Hand-over note: pipe robotics research group

They test new inspection sensors and need a tethered, wheeled pipe crawler to carry them through dry, dusty, straight pipes of 500 mm bore. With their partner laboratories they will take 20 a year. They repair and rewire the machines themselves between runs, so open construction suits them, but fuses, plugs and wheels must come within reach of hand tools.

What they ask for:
- Carry a 2 kg sensor, up to 200 mm tall, on top. It has four M3 screws on a 22 mm square and a cable through the middle.
- Inspect at 0.2 m/s and travel at 0.5 m/s, both ways, on slopes up to 10°, over joints offset by up to 10 mm.
- At most 12 kg and 600 mm long without tether and sensor, so that one person can set it in the pipe.
- A lit camera view ahead.
- Their drum stays. It has 30 m of 230 V mains cord with 1.5 mm² cores, a data cable (each 7 mm thick) and a separate 3 mm recovery line. The tether drags with up to 25 N. They want 600 W on board.
- If power or the computer fails at 0.2 m/s on the slope, it stops within 100 mm and stays there.
- The drum must pull a dead crawler back up the slope. It pulls 110 N; the line's attachment must take 330 N.
- Chassis metal earthed to 0.1 ohm, tested at 10 A.

Price: they can spend about 6,000 euros on each, built and tested.

Our side: we are a small machining and sheet-metal shop. There is tooling money for one small mould, and one fitter for assembly.

The designer's answer:

**What the pipe and the tether ask**

1. **Loads.** I aim for 10 kg, so 12 kg with the sensor, or 118 N. A 10° slope takes 20 N, the tether 25 N and a start at 0.5 m/s² 6 N. That is 51 N, or 51 × 0.053 / 4 = 0.68 N m a wheel on a 106 mm tyre. A rigid frame can rock onto two wheels, and then each presses on the wall with 118 / (2 cos 45°) = 83 N.

**Standing square on a round wall**

2. **Four wheels splayed at 45°, on a 280 mm track.** The treads then suit a radius of 140 / sin 45° + 53 = 251 mm, which is the pipe. Upright wheels on that track would meet a wall sloping at 34° and run on their tread edges. The splay also wedges the wheels: they press with 118 / cos 45° = 167 N in all, so 51 N needs a friction of only 0.31. Sprung arms against the roof would grip harder, but they add joints and take the sensor's room. The price of a rigid stance is that the crawler does not steer.

3. **Bent cross-beams.** One 25 × 8 mm strip of 5052 per axle carries both wheels. At the rail screws, 83 N on a 47 mm lever over a net 149 mm³ gives 26 MPa. The beams are drilled after bending, so the fork dowels set the toe and not the bend.

**Wheels that drive, hold and still let go**

4. **Direct-drive hub motors.** The drum decides this. Shorted phases drag with torque squared over heat. At 1.1 N m and an estimated 12 W that is 0.1 N m s a wheel, or 14 N in all at 0.1 m/s. A geared motor needing only 3 W would drag four times as much, 57 N, and the dead crawler would need 147 N of the drum's 110.

5. **Motor size.** A 66 mm stator, 22 mm long, with 12 teeth runs inside 14 magnets with a gap of about 0.5 mm. It is rated at 1.1 N m, with 3 N m at peak. A 10 mm step asks about 42 × 0.053 × 0.585 = 1.3 N m more, or 1.9 N m with slope and tether, so it is climbed on the peak rating, if the tyres grip. To hold the price, we buy bare bonded stacks and wind them ourselves.

6. **Holding brakes.** Each hub has a spring-applied brake of 0.6 N m, turned by a hexagon on the inner cover. Together they hold 4 × 0.6 / 0.053 = 45 N against 20 N. If the frame rocks onto two wheels, their brakes still hold 23 N; at 0.5 N m each they would hold 19 N, and it might creep. Hauling a dead crawler takes 20 + 45 + 14 + 25 = 104 N. We measure every brake before fitting: each must reach 0.6 N m, and the four together may give 2.6 N m at most, which brings the haul to 20 + 49 + 14 + 25 = 108 N.

7. **Fixed axle in an open-ended fork.** The axle is 42CrMo4, with 12 mm journals for 6001 bearings and a 6 mm bore for the lead. Its 8 mm flats sit in 8.1 mm slots, so a wheel drops out once two nuts and their tab washers are off. Tab washers hook into the fork, so a loose nut cannot release the wheel. The fork is milled from 6061 with both slots cut in one set-up, so that they line up.

8. **Recovery bar.** A 12 mm C45 bar joins the rails at the tail, with an 8 mm waist for the line. At 330 N the waist sees 330 × 86 / 4 / 50.3 = 141 MPa. The line takes the pull; cord and data cable hang on it with slack. For joints, a pulley and 3 m of rope go in the box. The pulley hooks into a loop tied in the line at the pipe's mouth. The rope runs from a fixed point beside the drum, round the pulley and back to the line near the drum, with the line between left slack, so the drum pulls double.

**Power and electronics within 600 mm**

9. **Mains supply on board.** At 24 V from the surface, 60 m of 1.5 mm² copper is 0.7 ohm, and 20 A would lose 14 V. So a 230 V to 24 V, 600 W unit rides on the crawler. Four motors at peak torque and full speed take about 4 × (89 + 28) = 470 W. The unit's fan draws its air through a 2 mm filter fleece, as dust can short or overheat a mains unit.

10. **Stacked, not in line.** In front of the supply, 150 mm of deck and 43 mm of camera would make the crawler 639 mm long. Behind it, the deck would lie wholly behind the rear axle, and the sensor would take load off the front wheels. So the deck stands over the supply, with computer and modem hung beneath its top. The sensor mount tops out at 213 mm, which leaves about 224 mm to the pipe's crown.

11. **Boards between the rails.** The rear driver stands in the belly pan. The front driver and power board hang under the base plate, behind a cover with four screws.

12. **Stopping.** A watchdog waits 0.15 s for the computer's heartbeat. Then relays part and short the motors, and the brakes close. A 47 ohm resistor takes braking energy, 26.6² / 47 = 15 W, which the supply cannot.

13. **Cables.** Wheel leads leave the axle's outer end in a bow of three diameters, arch over the wing and enter the rail. A ribbed saddle on the rail, just ahead of the window that each lead enters, keeps a snag off the plugs. The mains cord is clamped on the deck and again on the rail.

**Making twenty a year**

- Tyres: natural rubber, 80 a year, moulded. This is the one mould. Shallow 1 mm sipes let four tread segments strip.
- Covers, hubs, axles, spacers, rotor rings and recovery bar: turned; milled where needed.
- Beams, pan, belly cover, base plate, deck, mount, tail, hoop and camera bracket: laser-cut 5052 and, except the flat base plate, bent. Rails: laser-cut 6061, drilled in a jig.
- Magnet combs, slot insulators, clamps and saddles: printed in PA12, with no tooling.
- Bought: stator stacks, magnets, brakes, bearings, supply, filter fleece, drivers, computer, modem, converters, camera, lamp, and the pulley and rope for joints.

**Assembly and service**

1. Bond stack to hub, insulate, wind, then key and press onto the axle. Measure the brake, then add it and the sensor board.
2. Build the rotor with tyre, comb, magnets and outer cover. Lower the axle group in on a guide sleeve and close the inner cover.
3. Hang each wheel in its fork.
4. Screw beams into the rail notches; add recovery bar, hoop and forks.
5. Fit the pan with its boards, then base plate, supply with its filter, and hung boards.
6. Wire the rear boards from above. Anchor and wire the mains cord. Add camera, lamp and resistor, then the finished deck with mount and tail.
7. Plug the hung boards, close the belly, clamp the tether, tie the leads and test.

For service, a wheel needs two nuts and tab washers off, its lead's ties cut, its saddle unscrewed and its plugs drawn. The 24 V fuses need four belly screws. A worn tyre is cut off and a new one glued on.

**Check against the brief**

- 500 mm bore: met; the treads suit 502 mm.
- 2 kg, 200 mm sensor, its screw pattern and cable: met, with about 224 mm free and an 18 mm hole amid the screws.
- 0.2 and 0.5 m/s on 10°: to be tested. The need is 0.68 N m against 1.1 rated; 90 rpm gives 0.5 m/s. Grip on dust is the doubt. Rocked onto two wheels, it needs 45 × 0.053 / 2 = 1.2 N m from each, above the rating; how long the windings bear that must be worked out.
- 10 mm joints: to be tested. Two wheels on the step need a friction of (45 + 60) / 167 = 0.63; if dusty walls give less, the tread must change.
- 12 kg: met on an estimate of 10 kg; to be weighed.
- 600 mm: met, 520 mm from tail to lens.
- Lit view ahead: met, by a 1080p camera in a 4 W ring lamp at the nose.
- Drum, cord and cable: met; the clamp takes both 7 mm sheaths. The drum must take up slack before the wheels reverse.
- 600 W: met by the supply's rating; to be tested with the filter on.
- Stop within 100 mm: to be tested. The watchdog costs 30 mm and the brakes alone 10 mm; the supply's hold-up after a power cut is unknown. If that and the brakes' closing take over 90 / 200 = 0.45 s, the watchdog must sense the mains too. If the frame rocks onto two wheels, their brakes hold 2 × 0.6 / 0.053 = 23 N against 20 N. With so little to spare, a stop on two wheels leans on the shorted motors too, and must be tested as well.
- Recovery: 104 N of 110 by calculation at 0.1 m/s, and 108 N with the strongest brakes we allow; to be tested. Tyre and bearing drag come on top, and each kilogram over 10 adds 1.7 N, so both must be measured and the brakes' upper limit lowered, or the haul slowed, to suit. Over a 10 mm joint the drum alone misses it: that adds 2 × 1.3 / 0.043 = 60 N, or 164 to 168 N in all. With the tackle from the box it pulls 2 × 110 = 220 N there, less the pulley's friction; to be tested. We have yet to ask them whether rigging it for each joint suits them. Faster hauling adds motor drag.
- 330 N attachment: met, 141 MPa in the bar, where normalised C45 yields at about 340, and about 12 MPa of shear in each M5 screw.
- Earth, 0.1 ohm: to be tested on every crawler, from its earth stud. From the drum it would miss: 30 m of 1.5 mm² core alone is 0.35 ohm. They must tell us where they measure; if at the drum, the cord needs a thicker earth core.
- Dust: to be tested. Bearings have rubber seals and the driver boards are varnished, but the supply's fan draws pipe air, so a fleece covers its air inlet. The data cable crosses 1 mm above the fleece, which can be changed only with the deck off. Whether it keeps enough dust out, and whether the supply then stays cool at 600 W, is to be tested.
- Hand-tool access: met for the 24 V fuses, wheels and front plugs; missed for the mains fuse. The supply's own fuse is inside its case, so a reachable one must go in the live core ahead of it; a rating that blows first yet bears the switch-on surge has to be worked out. The rear plugs lie under the tail, which six fasteners hold.
- One mould, one fitter: one mould, met; assembly hours not costed.
- 6,000 euros: not costed; parts and hours must be priced before release. In-house winding, folded sheet and printed small parts serve it.

Trade-offs I accept: no steering, no shaft seals against water, and 3 mm under the cover screws on a flat floor. The brake's envelope is assumed and must be checked with its supplier before hubs are cut.

The model that follows still lacks the pulley and rope, and has no mains fuse outside the supply. We will not release it until that is settled, the supply has stayed cool at 600 W with its filter on, and the tackle has hauled a dead crawler over a joint.

design.py (build123d, millimetres) builds the pieces and their assembly, and ends with product, the parts list, where each made piece names the folder of its shop programs. Its other words: bodies: what moves as one, the first standing still; joins: how the copies of a body hold; joints: a tree, each at 0 in the pose drawn; rolls: how it runs on the floor; cables: drawn only; order: each copy with the way it comes from, and how far; show: about six seconds of the product at work; along: threaded on before the wire is fixed; in_place: wound, tied or threaded where it sits; carries: the load of its use; yearly: how many are made in a year; spec: the ratings, loads, sizes and flows of such a product; drives: what moves each axis; tools: tool points with their payload; tolerances: datums, sizes and fits that matter, by piece. Part 1 of 3:

FILE: design.py
"""Tethered pipe inspection crawler: four hub-motor wheels, splayed so that each tread meets the pipe wall squarely."""
import functools
import math

from build123d import *


# Stance
LEAN = 45  # wheel planes, from upright
TRACK = 280  # between wheel centres
WHEELBASE = 250

# Tyre. All wheel pieces have z along the axle, pointing outward, and x toward the wing.
TYRE_D, TYRE_W = 106, 45
CROWN_R, SHOULDER_R = 80, 8
GROOVE_Z, GROOVE_W, TREAD_DEPTH = 3.5, 1.6, 1.5
SIPES, SIPE_W = 20, 2
SIPE_DEPTH = 1  # shallow enough to strip from four mould segments
SIPE_LINE = [(-7, 19.5), (-4.5, 14), (1.5, 11), (6, 7.5)]  # along the tread, across it
BEAD_D = 85  # clears the covers' rims

# Rotor
RING_D, RING_BORE, RING_W = 84, 72, 40
WAIST_D, WAIST_W = 78, 16  # keys the tyre
POLES, MAGNET_T, MAGNET_L, MAGNET_ARC, MAGNET_Z0 = 14, 2.5, 25, 21, -10
COMB_D, COMB_BORE, COMB_PLAY = 71.8, 67.8, 0.25  # spaces the magnets
COVER_SCREWS, COVER_PCD = 6, 78
RING_LEAD = 1  # length of the lead-in for the O-rings
RING_TAP, RING_DRILL = 6.5, 8.5
FLANGE_Z, DOME_D, DOME_Z, DOME_CHAMFER = 23, 68, 28, 1.5
NAVE_D, NAVE_CHAMFER = 33, 2  # the outer cover's boss, widened to take the bearing
SPIGOT_D, SPIGOT_BORE, SPIGOT_Z = 71.96, 65, 15.5
SEAL_BORE, SEAL_CORD, SEAL_Z, SEAL_ROOT, SEAL_GROOVE = 69, 1.5, 17.8, 69.7, 2
COVER_WALL = 2.5
ENCODER_BORE, ENCODER_D, ENCODER_T = 34, 42, 3
BOSS_D, BOSS_Z = ENCODER_BORE - 0.2, 23  # leaves 0.05 for glue in the smallest ring, with the coat on and the bearing in
DRIVE_FLATS, DRIVE_CORNER, DRIVE_PLAY = 33, 6, 0.15  # the inner cover's hexagon turns the brake's disc
BEARING_BORE, BEARING_D, BEARING_W = 12, 28, 8  # ball bearing 6001-2RS C3, on h6 journals
BEARING_OUT, BEARING_IN = 24, 18.5  # from the middle of the wheel to each bearing
BEARING_SEAT = BEARING_D - 0.025  # the middle of P7, for an outer ring that turns under load in warm aluminium
LIP_BORE, RELIEF_D, RELIEF_DEPTH = 17, 22, 0.5  # the lip backs the outer ring only
BRAKE_DOME_Z = BEARING_IN + BEARING_W + COVER_WALL
RECESS_Z = DOME_Z - COVER_WALL
LEAD_IN = 0.5

# Stator
TEETH, AIR_GAP = 12, 0.5
STATOR_D = RING_BORE - 2 * MAGNET_T - 2 * AIR_GAP
STACK_BORE, STACK_Z0, STACK_Z1 = 30, -9, 13
YOKE_D, TOOTH_W, SHOE_T, SLOT_GAP = 38, 5.5, 2, 3
LINER, LINER_PLAY, LINER_BORE = 0.8, 0.25, 35
COIL_R0, COIL_R1, COIL_T0, COIL_T1, END_TURN = 20.2, 28.8, 1.2, 2.8, 3.8
HUB_D, HUB_BORE, HUB_SHOULDER_D, HUB_Z0, HUB_Z = 29.96, 15, 34, -14.5, 19  # a slip fit in the stack, bonded cold
TONGUE_W, TONGUE_R, TONGUE_SLOT, TONGUE_FLOOR = 4, 13.5, 4.06, 13.3  # the stack's tongue clocks its slots to the Hall latches
NOTCH_W, NOTCH_Z = 13, STACK_Z1 + 0.5  # lets the leads out and houses the sensor plug; the board is its lid
WIRE_WAY_W, WIRE_WAY_FLOOR = 3, 13.3  # takes the brake's wires under the stack
KEY_W, KEY_L, KEY_Z, KEY_SHAFT, KEY_HUB = 5, 16, -4, 3, 2.3  # keyways for DIN 6885 A 5 x 5
SENSOR_D, SENSOR_BORE, BOARD_T = 63, 17, 1.6
SENSOR_PCD, SENSOR_SCREWS, SENSOR_START = 24, 3, 60  # the brake has the same screws in the hub's other end
HUB_TAP, HUB_DRILL = 5.5, 7.5
HALL_R, HALL_DROP, SENSOR_PLUG_R = 30.2, 5.5, 16.8  # latches and plug hang under the board, on the stator's side

# Holding brake, between the winding and the inner cover
BRAKE_D, BRAKE_BORE, BRAKE_L = 62, 38, 11
BRAKE_FLANGE, BRAKE_PILOT = 1.5, 17.1  # it centres on the axle's collar
BRAKE_PLATE, BRAKE_SLEEVE_D, BRAKE_SLEEVE_PCD = 1.5, 4, 57
BRAKE_DISC_D, BRAKE_DISC_T, BRAKE_GAP = 51, 1.8, 0.06  # drawn lifted, with that gap at each face
BRAKE_DISC_Z = BRAKE_L - BRAKE_PLATE - BRAKE_GAP - BRAKE_DISC_T

# Axle
AXLE_IN, AXLE_OUT = -49, 56
SPACER_D, SPACER_L, SPACER_FLANGE, SPACER_BORE = 16, 4.5, 1.5, 11.98  # a light press on the journal
SPACER_IN, SPACER_OUT = -BEARING_IN - BEARING_W - SPACER_L, BEARING_OUT + BEARING_W + SPACER_L  # 0.5 less than the fork's gap; the nuts spring the legs onto them
SHOULDER_IN, SHOULDER_OUT = SPACER_IN + 0.5, SPACER_OUT - 0.5  # the journals end inside the spacers, and bear none of the nuts' load
THREAD_D, THREAD_PITCH, THREAD_L, FLATS = 10, 1.25, 13, 8  # M10 x 1.25
PILOT_D, PILOT_L = 7.8, 2  # starts the nut
AXLE_THREADS = [(AXLE_IN, AXLE_IN + THREAD_L), (AXLE_OUT - PILOT_L, AXLE_OUT - PILOT_L - THREAD_L)]
COLLAR_D, SEAT_D, THRUST_T = 17, 15.04, 1  # the seat is a press fit in the hub, 15 H7/u6; the shim is picked to match the covers' seats within 0.05
GUIDE_D, PRESS_L = 14.96, 10  # the hub slides on, and takes the key, before it reaches the seat
SEAT_END, SEAT_CHAMFER, THREAD_CHAMFER = BEARING_OUT - THRUST_T, 0.3, 0.8
LEAD_BORE, LEAD_BORE_Z = 6, 16
LEAD_D, BARE_LEAD_D = 5.5, 4.5  # the wheel lead, with its sleeve and without
LEAD_BEND, LEAD_BEND_Z = 3 * BARE_LEAD_D, 50.5  # it leaves the axle's rounded mouth in a wider bow
PORT_W, PORT_L, PORT_Z = 5.5, 9, LEAD_BORE_Z
SLEEVE_T, SLEEVE_X0, SLEEVE_X1 = 0.5, 2.5, 7  # lines the port

# Fork
FORK_W, FORK_DEPTH, FORK_TOP, FORK_TIP = 80, 25, 70, -14
LEG_T, FORK_CROWN = 6, 8
FORK_FILLET = 4.2
WASHER_D = 20  # tab washers, and the spacers' flanges
FORK_MID = SPACER_IN - LEG_T + FORK_W / 2
LEG_CHAMFER = 1.5  # leads the spacers in
SLOT_W, SLOT_CHAMFER = 8.1, 1  # takes the axle's flats
TAB_X, TAB_W, TAB_L, TAB_T, TAB_HOLE = 14, 4, 5, 1.5, 5
TAB_PLAY = 0.3
SCREW_ROW = 6.5  # from the middle of a beam to each row of screws
FORK_SCREWS = [(y, FORK_MID + z) for z in (-25, 25) for y in (-SCREW_ROW, SCREW_ROW)]
FORK_DOWELS = [(0, FORK_MID + z) for z in (-12, 12)]
DOWEL_D, DOWEL_L, DOWEL_PRESS = 4, 12, 3.97
DOWEL_SLIP, DOWEL_FREE = 4.03, 4.2  # in the wing: one hole places the fork, the wider one only clocks it

# Chassis
BEAM_T, BEAM_Z, BEAM_BEND = 8, 71, 12
RAIL_T, RAIL_X, RAIL_Z0 = 10, 48, 44
RAIL_Z1 = BEAM_Z + BEAM_T
RAIL_Y0 = -160
RAIL_Y1 = 285
NOTCH_PLAY = 0.4
WINDOW_H, WINDOW_Z, WINDOWS = 15, (RAIL_Z0 + RAIL_Z1) / 2, [(-104, 30), (65, 50), (125, 50), (175, 30)]  # cable ways: middle and length
BAR_D, BAR_L, BAR_Y, BAR_Z = 12, 2 * RAIL_X - RAIL_T, -151, 58  # takes the recovery line
BAR_WAIST, BAR_COVE = 8, 3  # keeps the line in the middle
BAR_TAP, BAR_DRILL = 12, 15
SHEET_T, SHEET_R = 1.5, 1.5
PAN_LIP, PAN_GAP = 15, 2
SEAM_Y, SEAM_GAP = -10, 0.5  # between the pan and the belly cover
PAN_SCREW_YS, BELLY_SCREW_YS = (-125, -35), (20, 228)
GUARD_Y, GUARD_W, GUARD_RELIEF = -134.5, 44, 2  # the pan is open round the line; the middle of its lip stands ahead of the bar
POST_H, POST_YS = 15, (28, 95, 155, 222)
PLATE_T, PLATE_W, PLATE_Y0 = 3, 130, -8
PLATE_Z = RAIL_Z1 + POST_H + PLATE_T  # its top
EAR_W, EAR_Y0, EAR_Y1 = 188, 44, 210
EARTH_AT, EARTH_TAB = (5, -19), 16  # the earth stud stands on a tab under the tail

# Mains supply
PSU_L, PSU_W, PSU_H = 225, 124, 41
PSU_X, PSU_Y0 = 3, -5
FAN_Y, FILTER_SIZE, FILTER_T = PSU_L - 38, 66, 2  # a fleece covers the fan's inlet
PSU_HOLES = [(x, PSU_L / 2 + y) for x in (-25, 25) for y in (-75, 75)]  # M4 in its base
PSU_HOOD, TERMINALS, TERMINAL_PITCH, TERMINAL_X, TERMINAL_Z = 20, 9, 9.5, 10, 17
HOOD_SCREW_Y, HOOD_SCREW_Z = 5, 20
SUPPLY_LAMP_AT, SUPPLY_PIN_AT, SUPPLY_PIN_H, CASE_SCREW_AT = (-54, 2.8), (-52, 16), 27, (-60, 0, 2.2)

# Deck and top mount
DECK_W, DECK_H, DECK_L, DECK_Y = 154, 80, 150, 127
DECK_FOOT, DECK_FLANGE = 15, 8
DECK_Z = PLATE_Z + DECK_H  # its top
TOOTHED_T = 0.5  # DIN 6798 A M4, drawn flat
DECK_SCREWS = [(x, DECK_Y + y) for x in (-86, 86) for y in (-62, 62)]
SIDE_WINDOW_L, SIDE_WINDOW_H, SIDE_WINDOW_Z, SIDE_WINDOW_R = 80, 48, 40, 8
DECK_PORT_W, DECK_PORT_L, DECK_PORT_R, DECK_PORT_Y = 30, 15, 3, 156
GROMMET_AT, GROMMET_PLAY = (27, 90), 0.2
RUBBER_GROMMET_HOLE = 14  # hole in the panel
RUBBER_GROMMET_T = 1.5  # panel thickness
RUBBER_GROMMET_BORE = 10  # bore, for the cable
RUBBER_GROMMET_OD = 18  # flange diameter
RUBBER_GROMMET_F = 2  # flange thickness, each side
RUBBER_GROMMET_H = 5.5  # height over all
RUBBER_GROMMET_SKIN = 0  # skin that closes the bore at the outer face, 0 if open
MITRE_GAP, CORNER_RELIEF = 0.5, 1
MOUNT_W, MOUNT_H, MOUNT_L, MOUNT_Y = 40, 36, 78, 140
MOUNT_FOOT, MOUNT_FLANGE = 18, 5
MOUNT_SCREWS = [(x, MOUNT_Y + y) for x in (-32, 32) for y in (-18, 30)]
SEAT_Y, SEAT_HOLE = 124, 18
SEAT_NUTS = [(x, SEAT_Y + y) for x in (-11, 11) for y in (-11, 11)]  # four M3 for the payload

# Tail and hoop
TAIL_T, TAIL_R, TAIL_W, TAIL_CORNER = 3, 3, 58, 5
TAIL_Y0, TAIL_Y1, TAIL_Z = -226, 76, 108
RISER_Y, STEP_Y, STEP_Z, RAMP, BEVEL = -12, -28, 119, 30, 11
RAMP_Y = STEP_Y - (STEP_Z - TAIL_Z) / math.tan(math.radians(RAMP))
TAIL_LINE = [(TAIL_Y0, TAIL_Z), (RAMP_Y, TAIL_Z), (STEP_Y, STEP_Z), (RISER_Y, STEP_Z), (RISER_Y, DECK_Z - BEVEL), (RISER_Y + BEVEL, DECK_Z), (TAIL_Y1, DECK_Z)]
CROSS_SLOT_W, CROSS_SLOT_L = 30, 6
LONG_SLOT_X, LONG_SLOT_Y, LONG_SLOT_W, LONG_SLOT_L, SLOT_CORNER = 8, -77, 8, 32, 1
TIE_HOLE, TIE_HOLE_Y = 3, -56
TAIL_WINDOW_Y, TAIL_WINDOW_W, TAIL_WINDOW_L = -187, 28, 22
TAIL_STUDS = [(x, 66) for x in (-18, 18)]  # flush under the paint
HOOP_Y, HOOP_L, HOOP_R, HOOP_Z0, HOOP_NECK, HOOP_TUCK = -142, 36, 11, BAR_Z + BAR_D / 2, 81, 45
HOOP_T, HOOP_BEND, HOOP_PLAY = 2, 2, 0.2  # it drops between the rails onto the bar
HOOP_X = RAIL_X - RAIL_T / 2 - HOOP_PLAY - HOOP_T
HOOP_CORNER = HOOP_X + (TAIL_Z - HOOP_T - HOOP_NECK) * math.tan(math.radians(HOOP_TUCK))
HOOP_LINE = [(-HOOP_X, HOOP_Z0), (-HOOP_X, HOOP_NECK), (-HOOP_CORNER, TAIL_Z - HOOP_T), (HOOP_CORNER, TAIL_Z - HOOP_T), (HOOP_X, HOOP_NECK), (HOOP_X, HOOP_Z0)]
HOOP_RADII = [HOOP_BEND, HOOP_R, HOOP_R, HOOP_BEND]
HOOP_SCREW_YS, HOOP_SCREW_Z = (HOOP_Y - 9, HOOP_Y + 9), 70
TAIL_SCREWS = [(x, HOOP_Y + y) for x in (-20, 20) for y in (2, 12)]

# Tether clamp, and the mains cord's anchorage at the supply
TETHER_D, PLUG_L, WRAP_L, WRAP_T = 7, 44, 36, 0.4
CLAMP_L, CLAMP_H, CLAMP_T, CLAMP_GAP = 22, 26, 7.4, 1.2  # the gap is the squeeze that the screws can give
CLAMP_Y, CLAMP_Z, CLAMP_PITCH, CLAMP_SCREW_Y = 74, 122, 13, 5.5
GRIP_RIB, GRIP_RIB_W, GRIP_PITCH = 0.4, 1.5, 5  # ribs that bite into a sheath
CORD_Y, CORD_Z, CORD_TOP, CORD_L, CORD_SCREW_Y = -24, 94, 103, 21, 6.5  # on the right rail
CORD_SCREW_YS = (CORD_Y - CORD_SCREW_Y, CORD_Y + CORD_SCREW_Y)

# What holds the cables clear of the tyres
STRAP_W, STRAP_T, STRAP_SLOT_L, STRAP_SLOT_W = 3.6, 1.1, 5, 2.5
PAIR_PITCH = TETHER_D + 0.2
EYE_D, EYE_T, EYE_REACH, EYE_HEAD_L, EYE_HEAD_H = 8.8, 1.8, 17, 4.6, 6.4  # a strap with a screw eye; the reach is from its screw to the middle of the tether
RAIL_EYE, WING_EYE = (HOOP_Y, 68), (-SCREW_ROW, -4)  # on the side of the right rail and on the rear right wing
CORD_TIE_YS, CORD_TIE_Z = (68, 110), 164.5  # the mains cord's loop, on the deck's right wall
CORD_SLOTS = [(CORD_TIE_YS[k], CORD_TIE_Z + way * (TETHER_D + STRAP_SLOT_W) / 2) for k, way in ((0, -1), (0, 1), (1, 1))]  # the window is the fourth
LEAD_TIE_Z, LEAD_TIE_INSET, LEAD_TIE_OUT = CLAMP_Z, 7, 1.2  # a wheel lead is strapped round each corner of the deck
LEAD_SLOTS = [(DECK_Y + way * (DECK_L / 2 - LEAD_TIE_INSET - STRAP_SLOT_W / 2), LEAD_TIE_Z) for way in (-1, 1)]
SADDLE_L, SADDLE_W, SADDLE_H, SADDLE_SCREW_Z, SADDLE_YS = 14, 22, 8.5, 7, (-80, 199)  # grips a wheel lead on the rail, just ahead of its window
SADDLE_SCREWS = [(y, WINDOW_Z + z) for y in SADDLE_YS for z in (-SADDLE_SCREW_Z, SADDLE_SCREW_Z)]
LINE_D, SPLICE_L = 3, 12  # the recovery line

# Electronics between the rails: the rear axle's stand in the pan, open from above; the rest hang under the base plate, behind the belly cover
STANDOFF_H, HANGER_H = 6, 10
CARD_W, CARD_L, STOP_L, CARD_INSET, CARD_GAP = 76, 76, 40, 5, 3
CARD_Z, HUNG_Z = RAIL_Z0 - SHEET_T + STANDOFF_H, PLATE_Z - HANGER_H
DRIVER_YS, POWER_Y = (-50, 194), 72
STOP_Y = -(CARD_L + STOP_L) / 2 - CARD_GAP  # from a driver to its stop board
CARD_HOLES, STOP_HOLES = ([(x * (CARD_W / 2 - CARD_INSET), y * (length / 2 - CARD_INSET)) for x in (-1, 1) for y in (-1, 1)] for length in (CARD_L, STOP_L))
POWER_PLUGS = {"in": (14, -30), "rear": (-14, -31), "front": (-14, 31), "rear stop": (-1, -31), "front stop": (-1, 31),
               "logic": (-31, -17), "link": (-31, 0), "brake": (-30, 18), "lamp": (31, 18)}
STOP_PLUGS = {"driver": (19, 12.5), "wheel": (21, -12.5), "hold": (8, -15), "coil": (0, 13)}  # the first three on each side
PLUG_HEIGHTS = {"in": 16, **dict.fromkeys(("rear", "front"), 11), **dict.fromkeys(("brake", "driver", "wheel"), 16.5),  # where a lead leaves its XT60, XT30, JST VH,
                **dict.fromkeys(("logic", "link", "lamp"), 10), **dict.fromkeys(("rear stop", "front stop", "coil", "hold"), 8)}  # XH or PH plug
DRIVER_SOCKETS = {"motor": (19, -27, 16, 9, 12), "sensor": (32, 0, 7, 20, 9), "supply": (0, 31, 40, 10, 11)}  # place and size
DRIVER_PINS = {"minus": 16.5, "plus": 11.5, "bus out": -4, "bus in": -16}  # along each driver's supply socket, seen from its parts' side
RESISTOR_AT = (38, 240)  # on the base plate, which cools it
RESISTOR_L, RESISTOR_W, RESISTOR_H, RESISTOR_SPAN, RESISTOR_EAR = 49.1, 14.2, 14.8, 28, 2.5  # the HS50 and RH050 case
RESISTOR_HOLE, RESISTOR_HOLES = 3.2, [(way * 39.7 / 2, way * 21.4 / 2) for way in (-1, 1)]  # that case's pattern, for M3

# Electronics on the deck and at the nose
BOX_W, BOX_L, BOX_H, BOX_EAR = 54, 84, 22, 7  # computer and modem
COMPUTER_AT, MODEM_AT = (-30, 126), (41, 146)
CONVERTER_W, CONVERTER_L, CONVERTER_H, CONVERTER_EAR = 30, 42, 13, 6
CONVERTER_DECK = (54, 133)
CONVERTER_NOSE = (-45, 255)
ADAPTER_AT, ADAPTER_SIZE = (57, 82), (24, 38, 10)
IMU_AT, IMU_SIZE = (-56, 180), (30, 32, 4)
BRACKET_T, BRACKET_R, BRACKET_W, BRACKET_H, BRACKET_FOOT, BRACKET_Y = 3, 3, 48, 56, 28, 284
BRACKET_SCREWS = [(x, 266) for x in (-14, 14)]
CAMERA_Z, CAMERA_SIZE, CAMERA_L, LENS_D, LENS_HOLE, CAMERA_SCREW_X = 128, 38, 30, 16, 17, 14
LAMP_D, LAMP_T = 48, 8

# Clearance holes, pitches, and holes for self-clinching nuts, by thread
CLEAR = {2.5: 2.7, 3: 3.4, 4: 4.5, 5: 5.5}
PITCH = {2.5: 0.45, 3: 0.5, 4: 0.7, 5: 0.8}
CLINCH = {3: (4.2, 6.3, 1.5), 4: (5.4, 7.9, 2)}  # hole, body, height
SINK_D = 6.72  # ISO 10642 M3
RAIL_TAPS = {3: (9, 11), 4: (10.5, 13), 5: (10, 12.5)}  # thread and drill depths in the rails' edges

SIN, COS = math.sin(math.radians(LEAN)), math.cos(math.radians(LEAN))
SHOULDER_Z = TYRE_W / 2 - SHOULDER_R
SHOULDER_X = TYRE_D / 2 - CROWN_R + math.sqrt((CROWN_R - SHOULDER_R) ** 2 - SHOULDER_Z**2)
AXLE_Z = SHOULDER_X * COS + SHOULDER_Z * SIN + SHOULDER_R  # the tyres' shoulders stand on z = 0
FORK_IN, FORK_OUT = FORK_MID - FORK_W / 2, FORK_MID + FORK_W / 2
KNEE_X = TRACK / 2 + ((BEAM_Z - AXLE_Z) * COS - FORK_TOP) / SIN
WING_X, WING_Z = TRACK / 2 + FORK_OUT * COS - FORK_TOP * SIN, AXLE_Z + FORK_OUT * SIN + FORK_TOP * COS
BEAM_LINE = [(-WING_X, WING_Z), (-KNEE_X, BEAM_Z), (KNEE_X, BEAM_Z), (WING_X, WING_Z)]
PAN_Z = RAIL_Z0 - SHEET_T
PAN_Y0, PAN_Y1, PAN_W = RAIL_Y0 - PAN_GAP - SHEET_T, RAIL_Y1 + PAN_GAP + SHEET_T, 2 * RAIL_X + RAIL_T
PAN_LINE, GUARD_LINE = ([(y, PAN_Z + PAN_LIP), (y, PAN_Z), (SEAM_Y, PAN_Z)] for y in (PAN_Y0, GUARD_Y))
GUARD_ROOT = GUARD_Y + SHEET_T + SHEET_R + CORNER_RELIEF
BELLY_LINE = [(SEAM_Y + SEAM_GAP, PAN_Z), (PAN_Y1, PAN_Z), (PAN_Y1, PAN_Z + PAN_LIP)]
BRACKET_LINE = [(BRACKET_Y - BRACKET_FOOT, PLATE_Z), (BRACKET_Y, PLATE_Z), (BRACKET_Y, PLATE_Z + BRACKET_H)]
TAB_LINE = [(WASHER_D / 2 - 2, 0), (TAB_X - TAB_T / 2, 0), (TAB_X - TAB_T / 2, -TAB_L)]

BEAM_SCREWS = [(x, y) for x in (-RAIL_X, RAIL_X) for y in (-SCREW_ROW, SCREW_ROW)]
POSTS = [(x, y) for x in (-RAIL_X, RAIL_X) for y in POST_YS]
PAN_SCREWS, BELLY_SCREWS = ([(x, y) for x in (-RAIL_X, RAIL_X) for y in ys] for ys in (PAN_SCREW_YS, BELLY_SCREW_YS))
PAN_STANDOFFS, FRONT_STANDOFFS = ([*((x, at + y) for x, y in CARD_HOLES), *((x, at + STOP_Y + y) for x, y in STOP_HOLES)] for at in DRIVER_YS)
PLATE_STANDOFFS = [*FRONT_STANDOFFS, *((x, POWER_Y + y) for x, y in CARD_HOLES)]
RESISTOR_SCREWS = [(RESISTOR_AT[0] + x, RESISTOR_AT[1] + y) for x, y in RESISTOR_HOLES]
PSU_SCREWS = [(PSU_X + x, PSU_Y0 + y) for x, y in PSU_HOLES]
BOX_HOLES = [(x, y * (BOX_L + BOX_EAR) / 2) for x in (-20, 20) for y in (-1, 1)]
DECK_STANDOFFS = [(at[0] + x, at[1] + y) for at in (COMPUTER_AT, MODEM_AT) for x, y in BOX_HOLES]
CONVERTER_HOLES = [(0, y * (CONVERTER_L + CONVERTER_EAR + 1) / 2) for y in (-1, 1)]
DECK_CONVERTER_SCREWS, NOSE_CONVERTER_SCREWS = ([(at[0] + x, at[1] + y) for x, y in CONVERTER_HOLES] for at in (CONVERTER_DECK, CONVERTER_NOSE))

LOW, HIGH = (Align.CENTER, Align.CENTER, Align.MIN), (Align.CENTER, Align.CENTER, Align.MAX)
FLIP = Rot(180, 0, 0)


def wheel_place(side, y):
    """The wheel frame of one corner; side is -1 at left."""
    return Pos(side * TRACK / 2, y, AXLE_Z) * Rot(0, 0, 90 + 90 * side) * Rot(0, LEAN - 90, 0)


WHEELS = {"rear left": wheel_place(-1, 0), "rear right": wheel_place(1, 0), "front left": wheel_place(-1, WHEELBASE), "front right": wheel_place(1, WHEELBASE)}
AXLES = list(WHEELS.values())


def on_wing(y, z, above=0.0):
    """A place on the fork's crown, in the wheel frame, with z square to the crown."""
    return Pos(FORK_TOP + above, y, z) * Rot(0, 90, 0)


def level(points, z):
    return [(x, y, z) for x, y in points]


def turned(points):
    """Half the section of a round piece, from (radius, z) corners."""
    with BuildSketch(Plane.XZ) as section:
        Polygon(*points, align=None)
    return section.sketch


def turns(line):
    """The angle at each corner of a line, left turns positive."""
    ways = [math.atan2(b[1] - a[1], b[0] - a[0]) for a, b in zip(line, line[1:])]
    return [(math.degrees(b - a) + 180) % 360 - 180 for a, b in zip(ways, ways[1:])]


def bent_section(plane, line, thickness, radii):
    """The section of a bent strip that lies to the left of line; radii are the inner ones."""
    corners, angles = [Vector(p) for p in line], turns(line)
    radii = radii if isinstance(radii, list) else [radii] * len(angles)
    lefts = [(b - a).normalized().rotate(Axis.Z, 90) for a, b in zip(corners, corners[1:])]
    shifts = [lefts[0], *((a + b) / (1 + a.dot(b)) for a, b in zip(lefts, lefts[1:])), lefts[-1]]
    other = [p + shift * thickness for p, shift in zip(corners, shifts)]
    with BuildSketch(plane) as section:
        with BuildLine():
            FilletPolyline(*corners, radius=[r + thickness * (a > 0) for r, a in zip(radii, angles)])
            FilletPolyline(*other, radius=[r + thickness * (a < 0) for r, a in zip(radii, angles)])
            Line(corners[0], other[0])
            Line(corners[-1], other[-1])
        make_face()
    return section.sketch


def bore(d, depth):
    """A hole down from each current place."""
    Cylinder(d / 2, depth, align=HIGH, mode=Mode.SUBTRACT)


def tapped(d, depth, drilled):
    """A blind thread down from each current place, with the tap drill's room under it."""
    bore(d, depth)
    bore(d - PITCH[d], drilled)


def round_edges(part, d, z):
    return part.edges().filter_by(GeomType.CIRCLE).filter_by(lambda e: abs(2 * e.radius - d) < 0.005 and abs(e.arc_center.Z - z) < 0.005)


# ---------------------------------------------------------------- wheel

def tread_section(depth=0.0):
    """Half the section of the tyre, depth under its surface."""
    crown, shoulder = Vector(TYRE_D / 2 - CROWN_R, 0), Vector(SHOULDER_X, SHOULDER_Z)
    blend = shoulder + (shoulder - crown).normalized() * (SHOULDER_R - depth)
    side = Vector(SHOULDER_X, TYRE_W / 2 - depth)
    with BuildSketch(Plane.XZ) as section:
        with BuildLine():
            RadiusArc((TYRE_D / 2 - depth, 0), blend, depth - CROWN_R)
            RadiusArc(blend, side, depth - SHOULDER_R)
            Polyline(side, (BEAD_D / 2, side.Y), (BEAD_D / 2, RING_W / 2), (RING_D / 2, RING_W / 2), (RING_D / 2, WAIST_W / 2), (WAIST_D / 2, WAIST_W / 2), (WAIST_D / 2, 0))
            mirror(about=Plane.XZ)
        make_face()
    return section.sketch


@functools.cache
def make_sipe():
    """One wavy cut in the tread."""
    with BuildPart() as sipe:
        with BuildSketch(Plane.YZ.offset(BEAD_D / 2)):
            with BuildLine() as path:
                first = RadiusArc(SIPE_LINE[0], SIPE_LINE[1], -12)
                second = TangentArc(SIPE_LINE[1], SIPE_LINE[2], tangent=first % 1)
                TangentArc(SIPE_LINE[2], SIPE_LINE[3], tangent=second % 1)
                offset(path.wire(), SIPE_W / 2)
            make_face()
        extrude(amount=TYRE_D / 2)
        revolve(tread_section(SIPE_DEPTH), Axis.Z, mode=Mode.SUBTRACT)
    return sipe.part


@functools.cache
def make_tyre():
    sipes = [make_sipe(), Rot(0, 0, 180 / SIPES) * mirror(make_sipe(), Plane.XY)]
    with BuildPart() as tyre:
        revolve(tread_section(), Axis.Z)
        with BuildSketch(Plane.XZ):
            with Locations(*[(TYRE_D / 2, z) for z in (-GROOVE_Z, GROOVE_Z)]):
                Rectangle(2 * TREAD_DEPTH, GROOVE_W)
        revolve(axis=Axis.Z, mode=Mode.SUBTRACT)
        with PolarLocations(0, SIPES, start_angle=90 / SIPES):
            add(sipes, mode=Mode.SUBTRACT)
    return tyre.part


def make_rotor_ring():
    half = [(RING_BORE / 2, RING_W / 2 - RING_LEAD), (RING_BORE / 2 + LEAD_IN, RING_W / 2), (RING_D / 2, RING_W / 2), (RING_D / 2, WAIST_W / 2), (WAIST_D / 2, WAIST_W / 2)]
    with BuildPart() as ring:
        revolve(turned([*half, *((r, -z) for r, z in reversed(half))]), Axis.Z)
        for face in (Pos(0, 0, RING_W / 2), FLIP * Pos(0, 0, RING_W / 2)):
            with Locations(face), PolarLocations(COVER_PCD / 2, COVER_SCREWS):
                tapped(3, RING_TAP, RING_DRILL)
    return ring.part


def drive_outline(play=0.0):
    """The hexagon that turns the brake's disc."""
    with BuildSketch() as hexagon:
        RegularPolygon(DRIVE_FLATS / 2 + play, 6, major_radius=False)
        fillet(hexagon.vertices(), DRIVE_CORNER + play)
    return hexagon.sketch


def boss_outline():
    """The pilot of the encoder's ring."""
    with BuildSketch() as pilot:
        Circle(BOSS_D / 2)
    return pilot.sketch


def make_cover(dome_z, bearing_z, boss, boss_z):
    """A dished cover on a spigot. Its bearing sits in a boss, which stands out as a nave where the dome is too low for it."""
    seat_end, floor = bearing_z + BEARING_W, dome_z - COVER_WALL
    top = seat_end + COVER_WALL
    with BuildPart() as cover:
        revolve(turned([(0, dome_z), (DOME_D / 2, dome_z), (DOME_D / 2, FLANGE_Z), (RING_D / 2, FLANGE_Z), (RING_D / 2, RING_W / 2),
                        (SPIGOT_D / 2, RING_W / 2), (SPIGOT_D / 2, SPIGOT_Z), (SPIGOT_BORE / 2, SPIGOT_Z), (SPIGOT_BORE / 2, floor), (0, floor)]), Axis.Z)
        with BuildSketch(Plane.XY.offset(boss_z)):
            add(boss)
        extrude(amount=floor - boss_z)
        chamfer(cover.edges(Select.LAST).group_by(Axis.Z)[0], LEAD_IN)
        if top > dome_z:
            with Locations((0, 0, dome_z)):
                Cylinder(NAVE_D / 2, top - dome_z, align=LOW)
            chamfer(round_edges(cover, NAVE_D, top), NAVE_CHAMFER)
        revolve(turned([(0, boss_z), (BEARING_SEAT / 2, boss_z), (BEARING_SEAT / 2, seat_end), (RELIEF_D / 2, seat_end), (RELIEF_D / 2, seat_end + RELIEF_DEPTH),
                        (LIP_BORE / 2, seat_end + RELIEF_DEPTH), (LIP_BORE / 2, top), (0, top)]), Axis.Z, mode=Mode.SUBTRACT)
        with BuildSketch(Plane.XZ):  # O-ring groove
            with Locations((SEAL_ROOT / 2, SEAL_Z)):
                Rectangle(SEAL_CORD, SEAL_GROOVE, align=(Align.MIN, Align.CENTER))
        revolve(axis=Axis.Z, mode=Mode.SUBTRACT)
        chamfer(round_edges(cover, DOME_D, dome_z), DOME_CHAMFER)
        chamfer([*round_edges(cover, SPIGOT_D, SPIGOT_Z), *round_edges(cover, BEARING_SEAT, boss_z), *round_edges(cover, RING_D, FLANGE_Z)], LEAD_IN)
        with Locations((0, 0, FLANGE_Z)), PolarLocations(COVER_PCD / 2, COVER_SCREWS):
            bore(CLEAR[3], FLANGE_Z - RING_W / 2)
    return cover.part


def make_side_cover():
    return make_cover(DOME_Z, BEARING_OUT, boss_outline(), BOSS_Z)


def make_brake_cover():
    return make_cover(BRAKE_DOME_Z, BEARING_IN, drive_outline(), BEARING_IN)


def make_axle_spacer():
    """It stands on a bearing's inner ring, and the fork's leg bears on its flange."""
    neck = SPACER_L - SPACER_FLANGE
    with BuildPart() as spacer:
        revolve(turned([(SPACER_BORE / 2, 0), (SPACER_D / 2, 0), (SPACER_D / 2, neck), (WASHER_D / 2, neck), (WASHER_D / 2, SPACER_L), (SPACER_BORE / 2, SPACER_L)]), Axis.Z)
        chamfer(round_edges(spacer, SPACER_BORE, 0), SEAT_CHAMFER)
    return spacer.part


def make_axle():
    thread_end, press_end = AXLE_OUT - PILOT_L, HUB_Z0 + PRESS_L
    with BuildPart() as axle:
        revolve(turned([
            (0, AXLE_IN), (THREAD_D / 2, AXLE_IN), (THREAD_D / 2, SHOULDER_IN), (BEARING_BORE / 2, SHOULDER_IN), (BEARING_BORE / 2, -BEARING_IN),
            (COLLAR_D / 2, -BEARING_IN), (COLLAR_D / 2, HUB_Z0), (SEAT_D / 2, HUB_Z0), (SEAT_D / 2, press_end), (GUIDE_D / 2, press_end), (GUIDE_D / 2, SEAT_END), (BEARING_BORE / 2, SEAT_END),
            (BEARING_BORE / 2, SHOULDER_OUT), (THREAD_D / 2, SHOULDER_OUT), (THREAD_D / 2, thread_end), (PILOT_D / 2, thread_end), (PILOT_D / 2, AXLE_OUT), (0, AXLE_OUT)]), Axis.Z)
        chamfer([*round_edges(axle, THREAD_D, AXLE_IN), *round_edges(axle, THREAD_D, thread_end)], THREAD_CHAMFER)
        chamfer([*round_edges(axle, BEARING_BORE, SHOULDER_IN), *round_edges(axle, BEARING_BORE, SHOULDER_OUT), *round_edges(axle, GUIDE_D, SEAT_END)], SEAT_CHAMFER)
        with Locations((0, 0, AXLE_OUT)):  # way for the lead
            bore(LEAD_BORE, AXLE_OUT - LEAD_BORE_Z)
        with Locations((0, 0, LEAD_BORE_Z)):
            Cone(0, LEAD_BORE / 2, 0.3 * LEAD_BORE, align=HIGH, mode=Mode.SUBTRACT)
        for z0, z1 in ((AXLE_IN, SHOULDER_IN), (SHOULDER_OUT, thread_end)):  # flats
            with Locations(*[(0, y * (FLATS + THREAD_D) / 2, z0) for y in (-1, 1)]):
                Box(THREAD_D, THREAD_D, z1 - z0, align=LOW, mode=Mode.SUBTRACT)
        for floor, z, length, width in ((HUB_BORE / 2 - KEY_SHAFT, KEY_Z, KEY_L, KEY_W), (0, PORT_Z, PORT_L, PORT_W)):  # keyway, lead port
            with BuildSketch(Plane.YZ.offset(floor)):
                with Locations((0, z)):
                    SlotOverall(length, width, rotation=90)
            extrude(amount=COLLAR_D, mode=Mode.SUBTRACT)
    return axle.part


def make_stator_hub():
    with BuildPart() as hub:
        revolve(turned([(HUB_BORE / 2, HUB_Z0), (HUB_D / 2, HUB_Z0), (HUB_D / 2, STACK_Z1), (HUB_SHOULDER_D / 2, STACK_Z1), (HUB_SHOULDER_D / 2, HUB_Z), (HUB_BORE / 2, HUB_Z)]), Axis.Z)
        chamfer([*round_edges(hub, HUB_D, HUB_Z0), *round_edges(hub, HUB_BORE, HUB_Z0)], LEAD_IN)
        with Locations((0, 0, HUB_Z0)):  # keyway
            Box(HUB_BORE / 2 + KEY_HUB, KEY_W, HUB_Z - HUB_Z0, align=(Align.MIN, Align.CENTER, Align.MIN), mode=Mode.SUBTRACT)
        with Locations((TONGUE_FLOOR, 0, HUB_Z0)):  # takes the stack's tongue
            Box(HUB_SHOULDER_D, TONGUE_SLOT, HUB_Z - HUB_Z0, align=(Align.MIN, Align.CENTER, Align.MIN), mode=Mode.SUBTRACT)
        with Locations((0, 0, NOTCH_Z)):
            Box(HUB_SHOULDER_D, NOTCH_W, HUB_Z - NOTCH_Z, align=(Align.MIN, Align.CENTER, Align.MIN), mode=Mode.SUBTRACT)
        with Locations((0, WIRE_WAY_FLOOR, HUB_Z0)):
            Box(WIRE_WAY_W, HUB_SHOULDER_D, HUB_Z - HUB_Z0, align=(Align.CENTER, Align.MIN, Align.MIN), mode=Mode.SUBTRACT)
        with Locations(Pos(0, 0, HUB_Z), Pos(0, 0, HUB_Z0) * FLIP), PolarLocations(SENSOR_PCD / 2, SENSOR_SCREWS, SENSOR_START):
            tapped(2.5, HUB_TAP, HUB_DRILL)
    return hub.part


def star(hub_d, tooth_w, tip_r):
    """The stator's yoke and teeth, without the shoes."""
    with BuildSketch() as outline:
        with PolarLocations(0, TEETH):
            Rectangle(tip_r, tooth_w, align=(Align.MIN, Align.CENTER))
        Circle(hub_d / 2)
    return outline.sketch


def make_stator_stack():
    teeth = star(YOKE_D, TOOTH_W, STATOR_D / 2 - SHOE_T / 2)
    with BuildPart() as stack:
        with BuildSketch(Plane.XY.offset(STACK_Z0)):
            Circle(STATOR_D / 2)
            Circle(STATOR_D / 2 - SHOE_T, mode=Mode.SUBTRACT)
            with PolarLocations(STATOR_D / 2, TEETH, 180 / TEETH):
                Rectangle(3 * SHOE_T, SLOT_GAP, mode=Mode.SUBTRACT)
            add(teeth)
            Circle(STACK_BORE / 2, mode=Mode.SUBTRACT)
            with Locations((TONGUE_R, 0)):
                Rectangle(YOKE_D / 2 - TONGUE_R, TONGUE_W, align=(Align.MIN, Align.CENTER))
        extrude(amount=STACK_Z1 - STACK_Z0)
    return stack.part


def make_slot_insulator():
    """An end plate on z = 0, with a skirt that lines half the length of each slot."""
    reach, wall = STATOR_D / 2 - SHOE_T - 0.5, LINER + LINER_PLAY
    outside, inside = star(YOKE_D + 2 * wall, TOOTH_W + 2 * wall, reach), star(YOKE_D + 2 * LINER_PLAY, TOOTH_W + 2 * LINER_PLAY, STATOR_D)
    with BuildPart() as insulator:
        with BuildSketch():
            add(outside)
            Circle(LINER_BORE / 2, mode=Mode.SUBTRACT)
        extrude(amount=LINER)
        with BuildSketch():
            add(outside)
            add(inside, mode=Mode.SUBTRACT)
        extrude(amount=-(STACK_Z1 - STACK_Z0) / 2 + 2 * LINER_PLAY)
    return insulator.part


def make_winding():
    """Twelve coils of 40 turns of 0.6 wire, which fill 36% of the lined slots, and the wires that link them at the inner end."""
    width, length, middle = TOOTH_W + 2 * (LINER + LINER_PLAY), STACK_Z1 - STACK_Z0 + 2 * LINER, (STACK_Z0 + STACK_Z1) / 2
    with BuildPart() as coil:
        for r, t in ((COIL_R0, COIL_T0), (COIL_R1, COIL_T1)):
            with BuildSketch(Plane.YZ.offset(r)):
                with Locations((0, middle)):
                    RectangleRounded(width + 2 * t, length + 2 * END_TURN, END_TURN)
        loft(ruled=True)
        with Locations((0, 0, middle)):
            Box(STATOR_D, width, length, mode=Mode.SUBTRACT)
    with BuildPart() as winding:
        with PolarLocations(0, TEETH):
            add(coil.part)
        with Locations((0, 0, STACK_Z0 - LINER - END_TURN / 2)):
            Cylinder(COIL_R0 + 1.5, END_TURN / 2)
            Cylinder(COIL_R0 - 1, END_TURN / 2, mode=Mode.SUBTRACT)
    return winding.part


def make_magnet():
    with BuildPart() as magnet:
        with BuildSketch(Plane.XZ):
            with Locations(((RING_BORE - MAGNET_T) / 2 - 0.03, MAGNET_Z0 + MAGNET_L / 2)):
                Rectangle(MAGNET_T, MAGNET_L)
        revolve(axis=Axis.Z, revolution_arc=MAGNET_ARC)
    return magnet.part


def make_magnet_comb():
    """It is glued in on a gauge as high as a cover's spigot; each magnet slides down between two fingers onto its ring."""
    pitch = 360 / POLES
    finger = math.radians(pitch - MAGNET_ARC) * COMB_BORE / 2 - COMB_PLAY
    with BuildPart() as comb:
        with BuildSketch(Plane.XY.offset(-SPIGOT_Z)) as ring:
            Circle(COMB_D / 2)
            Circle(COMB_BORE / 2, mode=Mode.SUBTRACT)
        extrude(amount=SPIGOT_Z + MAGNET_Z0)
        with BuildSketch(Plane.XY.offset(MAGNET_Z0)):
            with PolarLocations(COMB_D / 2, POLES, (pitch + MAGNET_ARC) / 2):
                Rectangle(3 * MAGNET_T, finger)
            add(ring.sketch_local, mode=Mode.INTERSECT)
        extrude(amount=SPIGOT_Z - COMB_PLAY - MAGNET_Z0)
    return comb.part


def make_sensor_board():
    with BuildPart() as board:
        with BuildSketch():
            Circle(SENSOR_D / 2)
            Circle(SENSOR_BORE / 2, mode=Mode.SUBTRACT)
            with PolarLocations(SENSOR_PCD / 2, SENSOR_SCREWS, SENSOR_START):
                Circle(CLEAR[2.5] / 2, mode=Mode.SUBTRACT)
        extrude(amount=BOARD_T)
    return board.part


def make_fork():
    with BuildPart() as fork:
        with BuildSketch(Plane.XZ) as outline:
            with Locations((FORK_TIP, FORK_MID)):
                Rectangle(FORK_TOP - FORK_TIP, FORK_W, align=(Align.MIN, Align.CENTER))
                Rectangle(FORK_TOP - FORK_TIP - FORK_CROWN, FORK_W - 2 * LEG_T, align=(Align.MIN, Align.CENTER), mode=Mode.SUBTRACT)
            fillet(outline.vertices().group_by(Axis.X)[1], FORK_FILLET)
            chamfer(outline.vertices().group_by(Axis.X)[0].sort_by(Axis.Y)[1:3], LEG_CHAMFER)
        extrude(amount=FORK_DEPTH / 2, both=True)
        with Locations((THREAD_D / 2, 0, FORK_MID)):  # the axle bears on the ends of these slots
            Box(FORK_DEPTH, SLOT_W, FORK_W, align=(Align.MAX, Align.CENTER, Align.CENTER), mode=Mode.SUBTRACT)
        chamfer(fork.edges().filter_by(Axis.Z).group_by(Axis.X)[0].filter_by(lambda e: abs(e.center().Y) < SLOT_W), SLOT_CHAMFER)
        with Locations((TAB_X, 0, FORK_OUT)):
            bore(TAB_HOLE, FORK_W)
        with Locations(*[on_wing(y, z) for y, z in FORK_SCREWS]):
            bore(5, FORK_CROWN)
        with Locations(*[on_wing(y, z) for y, z in FORK_DOWELS]):
            bore(DOWEL_PRESS, FORK_CROWN)
    return fork.part


def tab_washer_hole():
    """It takes the axle's flats."""
    with BuildSketch() as hole:
        Circle((THREAD_D + TAB_PLAY) / 2)
        Rectangle(WASHER_D, FLATS + TAB_PLAY, mode=Mode.INTERSECT)
    return hole.sketch


def make_tab_washer():
    """It lies between z = 0 and its thickness; the tab points down."""
    tab, hole = bent_section(Plane.XZ, TAB_LINE, TAB_T, TAB_T), tab_washer_hole()
    with BuildPart() as washer:
        Cylinder(WASHER_D / 2, TAB_T, align=LOW)
        extrude(hole, amount=TAB_T, mode=Mode.SUBTRACT)
        extrude(tab, amount=TAB_W / 2, both=True)
    return washer.part


# ---------------------------------------------------------------- chassis

def make_wing_beam():
    with BuildPart() as beam:
        extrude(bent_section(Plane.XZ, BEAM_LINE, BEAM_T, BEAM_BEND), amount=FORK_DEPTH / 2, both=True)
        with Locations(*level(BEAM_SCREWS, RAIL_Z1)):
            bore(CLEAR[5], BEAM_T + 1)
        for holes, d in ((FORK_SCREWS, CLEAR[5]), (FORK_DOWELS[:1], DOWEL_SLIP), (FORK_DOWELS[1:], DOWEL_FREE), ([WING_EYE], 4)):
            with Locations(*[axle * on_wing(y, z, BEAM_T + 1) for axle in AXLES[:2] for y, z in holes]):
                bore(d, BEAM_T + 2)
    return beam.part


def rail_outline():
    """The rail seen from the side: y along, z up."""
    with BuildSketch() as outline:
        with Locations((RAIL_Y0, RAIL_Z0)):
            Rectangle(RAIL_Y1 - RAIL_Y0, RAIL_Z1 - RAIL_Z0, align=Align.MIN)
        with Locations(*[(y, BEAM_Z) for y in (0, WHEELBASE)]):
            Rectangle(FORK_DEPTH + 2 * NOTCH_PLAY, BEAM_T, align=(Align.CENTER, Align.MIN), mode=Mode.SUBTRACT)
        for y, length in WINDOWS:
            with Locations((y, WINDOW_Z)):
                SlotOverall(length, WINDOW_H, mode=Mode.SUBTRACT)
    return outline.sketch


def make_side_rail():
    side = Plane.YZ * rail_outline()
    with BuildPart() as rail:
        extrude(side, amount=RAIL_T / 2, both=True)
        with Locations(*[(0, at + y, BEAM_Z) for at in (0, WHEELBASE) for y in (-SCREW_ROW, SCREW_ROW)]):
            tapped(5, *RAIL_TAPS[5])
        with Locations(*[(0, y, RAIL_Z1) for y in POST_YS + CORD_SCREW_YS]):
            tapped(3, *RAIL_TAPS[3])
        with Locations(*[Pos(0, y, RAIL_Z0) * FLIP for y in PAN_SCREW_YS + BELLY_SCREW_YS]):
            tapped(4, *RAIL_TAPS[4])
        with Locations(Pos(RAIL_T / 2, *RAIL_EYE) * Rot(0, 90, 0)):
            bore(4, RAIL_T)
        with Locations(*[Pos(RAIL_T / 2, y, z) * Rot(0, 90, 0) for y, z in SADDLE_SCREWS]):
            bore(3, RAIL_T)
        with Locations(*[Pos(RAIL_T / 2, y, HOOP_SCREW_Z) * Rot(0, 90, 0) for y in HOOP_SCREW_YS]):
            bore(CLEAR[4], RAIL_T)
        with Locations(Pos(RAIL_T / 2, BAR_Y, BAR_Z) * Rot(0, 90, 0)):
            bore(CLEAR[5], RAIL_T)
    return rail.part


def make_recovery_bar():
    with BuildPart() as bar:
        Cylinder(BAR_D / 2, BAR_L)
        chamfer(bar.edges().filter_by(GeomType.CIRCLE), LEAD_IN)
        Torus(BAR_WAIST / 2 + BAR_COVE, BAR_COVE, mode=Mode.SUBTRACT)
        with Locations(Pos(0, 0, BAR_L / 2), FLIP * Pos(0, 0, BAR_L / 2)):
            tapped(5, BAR_TAP, BAR_DRILL)
    return bar.part


PAN_HOLES = [(PAN_SCREWS, CLEAR[4]), (PAN_STANDOFFS, CLINCH[3][0])]


def make_belly_pan():
    with BuildPart() as pan:
        extrude(bent_section(Plane.YZ, PAN_LINE, SHEET_T, SHEET_R), amount=PAN_W / 2, both=True)
        with Locations((0, GUARD_ROOT, PAN_Z)):  # way for the recovery line
            Box(GUARD_W + 2 * GUARD_RELIEF, GUARD_ROOT - PAN_Y0, PAN_LIP, align=(Align.CENTER, Align.MAX, Align.MIN), mode=Mode.SUBTRACT)
        extrude(bent_section(Plane.YZ, GUARD_LINE, SHEET_T, SHEET_R), amount=GUARD_W / 2, both=True)
        for holes, d in PAN_HOLES:
            with Locations(*level(holes, RAIL_Z0)):
                bore(d, SHEET_T)
    return pan.part


def make_belly_cover():
    """It carries nothing, and comes off for the fuses and plugs above it."""
    with BuildPart() as cover:
        extrude(bent_section(Plane.YZ, BELLY_LINE, SHEET_T, SHEET_R), amount=PAN_W / 2, both=True)
        with Locations(*level(BELLY_SCREWS, RAIL_Z0)):
            bore(CLEAR[4], SHEET_T)
    return cover.part

PLATE_HOLES = [(POSTS, CLEAR[3]), (PSU_SCREWS, CLEAR[4]), (DECK_SCREWS + BRACKET_SCREWS, CLINCH[4][0]), (NOSE_CONVERTER_SCREWS + RESISTOR_SCREWS + PLATE_STANDOFFS, CLINCH[3][0]), ([EARTH_AT], 4)]


def plate_outline():
    with BuildSketch() as outline:
        with Locations((0, PLATE_Y0)):
            Rectangle(PLATE_W, RAIL_Y1 - PLATE_Y0, align=(Align.CENTER, Align.MIN))
        with Locations((0, EAR_Y0)):
            Rectangle(EAR_W, EAR_Y1 - EAR_Y0, align=(Align.CENTER, Align.MIN))
        with Locations((EARTH_AT[0], EARTH_AT[1] - EARTH_TAB / 2)):
            Rectangle(EARTH_TAB, 2 * EARTH_TAB, align=(Align.CENTER, Align.MIN))
        fillet(outline.vertices(), PLATE_T)
        for holes, d in PLATE_HOLES:
            with Locations(*holes):
                Circle(d / 2, mode=Mode.SUBTRACT)
    return outline.sketch


def make_base_plate():
    with BuildPart() as plate:
        extrude(plate_outline(), amount=PLATE_T)
        with Locations(*level(POSTS, PLATE_T)):
            CounterSinkHole(CLEAR[3] / 2, SINK_D / 2, PLATE_T, 90)
    return plate.part


def hat_line(width, height, foot):
    """The inner face of a folded table with outward feet."""
    x, z = width / 2 - SHEET_T, height - SHEET_T
    return [(-width / 2 - foot, 0), (-x, 0), (-x, z), (x, z), (x, 0), (width / 2 + foot, 0)]


def make_flange(span, depth, mitres):
    """A stiffening edge: it leaves its panel toward +y along x, from -span / 2 to span / 2, and folds toward +z."""
    knee = SHEET_T + SHEET_R
    with BuildPart() as flange:
        extrude(bent_section(Plane.YZ, [(-CORNER_RELIEF, 0), (knee, 0), (knee, depth)], SHEET_T, SHEET_R), amount=span / 2, both=True)
        with BuildSketch(Plane.XZ):
            for way in mitres:
                corners = [(way * span / 2, knee), (way * span / 2, depth), (way * (span / 2 - depth + knee), depth)]
                Polygon(*corners[::way], align=None)
        extrude(amount=-knee, mode=Mode.SUBTRACT)
    return flange.part


def make_hat(width, height, length, foot, depth):
    """A folded table with mitred flanges round both open ends, standing on z = 0."""
    knee = SHEET_T + SHEET_R
    stop, half = knee + MITRE_GAP, length / 2 - knee
    top, left, right = make_flange(width - 2 * stop, depth, (-1, 1)), make_flange(height - 2 * stop, depth, (-1,)), make_flange(height - 2 * stop, depth, (1,))
    with BuildPart() as hat:
        extrude(bent_section(Plane.XZ, hat_line(width, height, foot), SHEET_T, SHEET_R), amount=half - CORNER_RELIEF, both=True)
        for end in (Rot(0, 0, 0), Rot(0, 0, 180)):
            add(end * Plane((0, half, height), (-1, 0, 0), (0, 0, -1)).location * top)
            add(end * Plane((-width / 2, half, height / 2), (0, 0, -1), (1, 0, 0)).location * left)
            add(end * Plane((width / 2, half, height / 2), (0, 0, 1), (-1, 0, 0)).location * right)
    return hat.part


DECK_HOLES = [(TAIL_STUDS, CLEAR[4]), (MOUNT_SCREWS + DECK_CONVERTER_SCREWS + DECK_STANDOFFS, CLINCH[3][0]), ([GROMMET_AT], RUBBER_GROMMET_HOLE + GROMMET_PLAY)]


def make_deck():
    table = make_hat(DECK_W, DECK_H, DECK_L, DECK_FOOT, DECK_FLANGE)
    with BuildPart() as deck:
        add(table)
        with BuildSketch(Plane.YZ):
            with Locations((0, SIDE_WINDOW_Z)):
                RectangleRounded(SIDE_WINDOW_L, SIDE_WINDOW_H, SIDE_WINDOW_R)
            with Locations(*[(y - DECK_Y, z - PLATE_Z) for y, z in LEAD_SLOTS]):
                Rectangle(STRAP_SLOT_W, STRAP_SLOT_L)
        extrude(amount=DECK_W, both=True, mode=Mode.SUBTRACT)
        with BuildSketch(Plane.YZ):
            with Locations(*[(y - DECK_Y, z - PLATE_Z) for y, z in CORD_SLOTS]):
                Rectangle(STRAP_SLOT_L, STRAP_SLOT_W)
        extrude(amount=DECK_W, mode=Mode.SUBTRACT)
        with BuildSketch(Plane.XY.offset(DECK_H)):
            with Locations((0, DECK_PORT_Y - DECK_Y)):
                RectangleRounded(DECK_PORT_W, DECK_PORT_L, DECK_PORT_R)
        extrude(amount=-SHEET_T, mode=Mode.SUBTRACT)
        with Locations((0, -DECK_Y, 0)):
            for holes, d in DECK_HOLES:
                with Locations(*level(holes, DECK_H)):
                    bore(d, SHEET_T)
            with Locations(*level(DECK_SCREWS, SHEET_T)):
                bore(CLEAR[4], SHEET_T)
            with Locations(*[Pos(DECK_W / 2, CLAMP_Y + y, CLAMP_Z - PLATE_Z) * Rot(0, 90, 0) for y in (-CLAMP_SCREW_Y, CLAMP_SCREW_Y)]):
                bore(CLINCH[3][0], SHEET_T)
    return deck.part


def make_top_mount():
    table = make_hat(MOUNT_W, MOUNT_H, MOUNT_L, MOUNT_FOOT, MOUNT_FLANGE)
    with BuildPart() as mount:
        add(table)
        with Locations((0, SEAT_Y - MOUNT_Y, MOUNT_H)):
            bore(SEAT_HOLE, SHEET_T)
        with Locations(*[(x, y - MOUNT_Y, MOUNT_H) for x, y in SEAT_NUTS]):
            bore(CLINCH[3][0], SHEET_T)
        with Locations(*[(x, y - MOUNT_Y, SHEET_T) for x, y in MOUNT_SCREWS]):
            bore(CLEAR[3], SHEET_T)
    return mount.part


def make_tail():
    ramp = Plane((0, (RAMP_Y + STEP_Y) / 2, (TAIL_Z + STEP_Z) / 2)).rotated((RAMP, 0, 0))
    with BuildPart() as tail:
        extrude(bent_section(Plane.YZ, TAIL_LINE, TAIL_T, TAIL_R), amount=TAIL_W / 2, both=True)
        fillet(tail.edges().filter_by(Axis.Z).group_by(Axis.Y)[0], TAIL_CORNER)
        with BuildSketch(ramp):
            RectangleRounded(CROSS_SLOT_W, CROSS_SLOT_L, SLOT_CORNER)
        extrude(amount=TAIL_T, mode=Mode.SUBTRACT)
        with BuildSketch(Plane.XY.offset(TAIL_Z)):
            with Locations(*[(x, LONG_SLOT_Y) for x in (-LONG_SLOT_X, LONG_SLOT_X)]):
                RectangleRounded(LONG_SLOT_W, LONG_SLOT_L, SLOT_CORNER)
            with Locations(*[(x, TIE_HOLE_Y) for x in (-LONG_SLOT_X, LONG_SLOT_X)]):
                Circle(TIE_HOLE / 2)
            with Locations((0, TAIL_WINDOW_Y)):
                RectangleRounded(TAIL_WINDOW_W, TAIL_WINDOW_L, 2 * SLOT_CORNER)
            with Locations(*TAIL_SCREWS):
                Circle(CLEAR[3] / 2)
        extrude(amount=TAIL_T, mode=Mode.SUBTRACT)
        with Locations(*level(TAIL_STUDS, DECK_Z + TAIL_T)):
            bore(4, TAIL_T)
    return tail.part


def make_hoop():
    with BuildPart() as hoop:
        extrude(bent_section(Plane.XZ, HOOP_LINE, HOOP_T, HOOP_RADII), amount=HOOP_L / 2, both=True)
        with Locations(*[(x, y - HOOP_Y, TAIL_Z) for x, y in TAIL_SCREWS]):
            bore(CLINCH[3][0], HOOP_T)
        with Locations(*[Pos(RAIL_X, y - HOOP_Y, HOOP_SCREW_Z) * Rot(0, 90, 0) for y in HOOP_SCREW_YS]):
            bore(CLINCH[4][0], 2 * RAIL_X)
    return hoop.part


def make_cable_way(length, ribs):
    """The room for a sheath along z, less the ribs that grip it."""
    with BuildPart() as way:
        Cylinder(TETHER_D / 2, length)
        with BuildSketch(Plane.XZ):
            with Locations((TETHER_D / 2, 0)), GridLocations(0, GRIP_PITCH, 1, ribs):
                Rectangle(2 * GRIP_RIB, GRIP_RIB_W)
        revolve(axis=Axis.Z, mode=Mode.SUBTRACT)
    return way.part


def make_clamp_half():
    """Its back lies on z = 0. The halves stand a little apart, so that the screws squeeze both sheaths."""
    way = make_cable_way(CLAMP_L, 4)
    with BuildPart() as half:
        with BuildSketch():
            RectangleRounded(CLAMP_H, CLAMP_L, 2)
            with Locations((0, -CLAMP_SCREW_Y), (0, CLAMP_SCREW_Y)):
                Circle(CLEAR[3] / 2, mode=Mode.SUBTRACT)
        extrude(amount=CLAMP_T)
        with Locations(*[(x * CLAMP_PITCH / 2, 0, CLAMP_T + CLAMP_GAP / 2) for x in (-1, 1)]):
            add(way, rotation=(90, 0, 0), mode=Mode.SUBTRACT)
    return half.part


def make_cord_jaw(reach):
    """One jaw of the mains cord's anchorage. Its back lies on z = 0, and the cord crosses along x at the height reach."""
    way = make_cable_way(RAIL_T, 2)
    with BuildPart() as jaw:
        with BuildSketch():
            RectangleRounded(RAIL_T, CORD_L, 2)
            with Locations((0, -CORD_SCREW_Y), (0, CORD_SCREW_Y)):
                Circle(CLEAR[3] / 2, mode=Mode.SUBTRACT)
        extrude(amount=reach - CLAMP_GAP / 2)
        with Locations((0, 0, reach)):
            add(way, rotation=(0, 90, 0), mode=Mode.SUBTRACT)
    return jaw.part


def make_cord_post():
    return make_cord_jaw(CORD_Z - RAIL_Z1)


def make_cord_cap():
    return make_cord_jaw(CORD_TOP - CORD_Z)
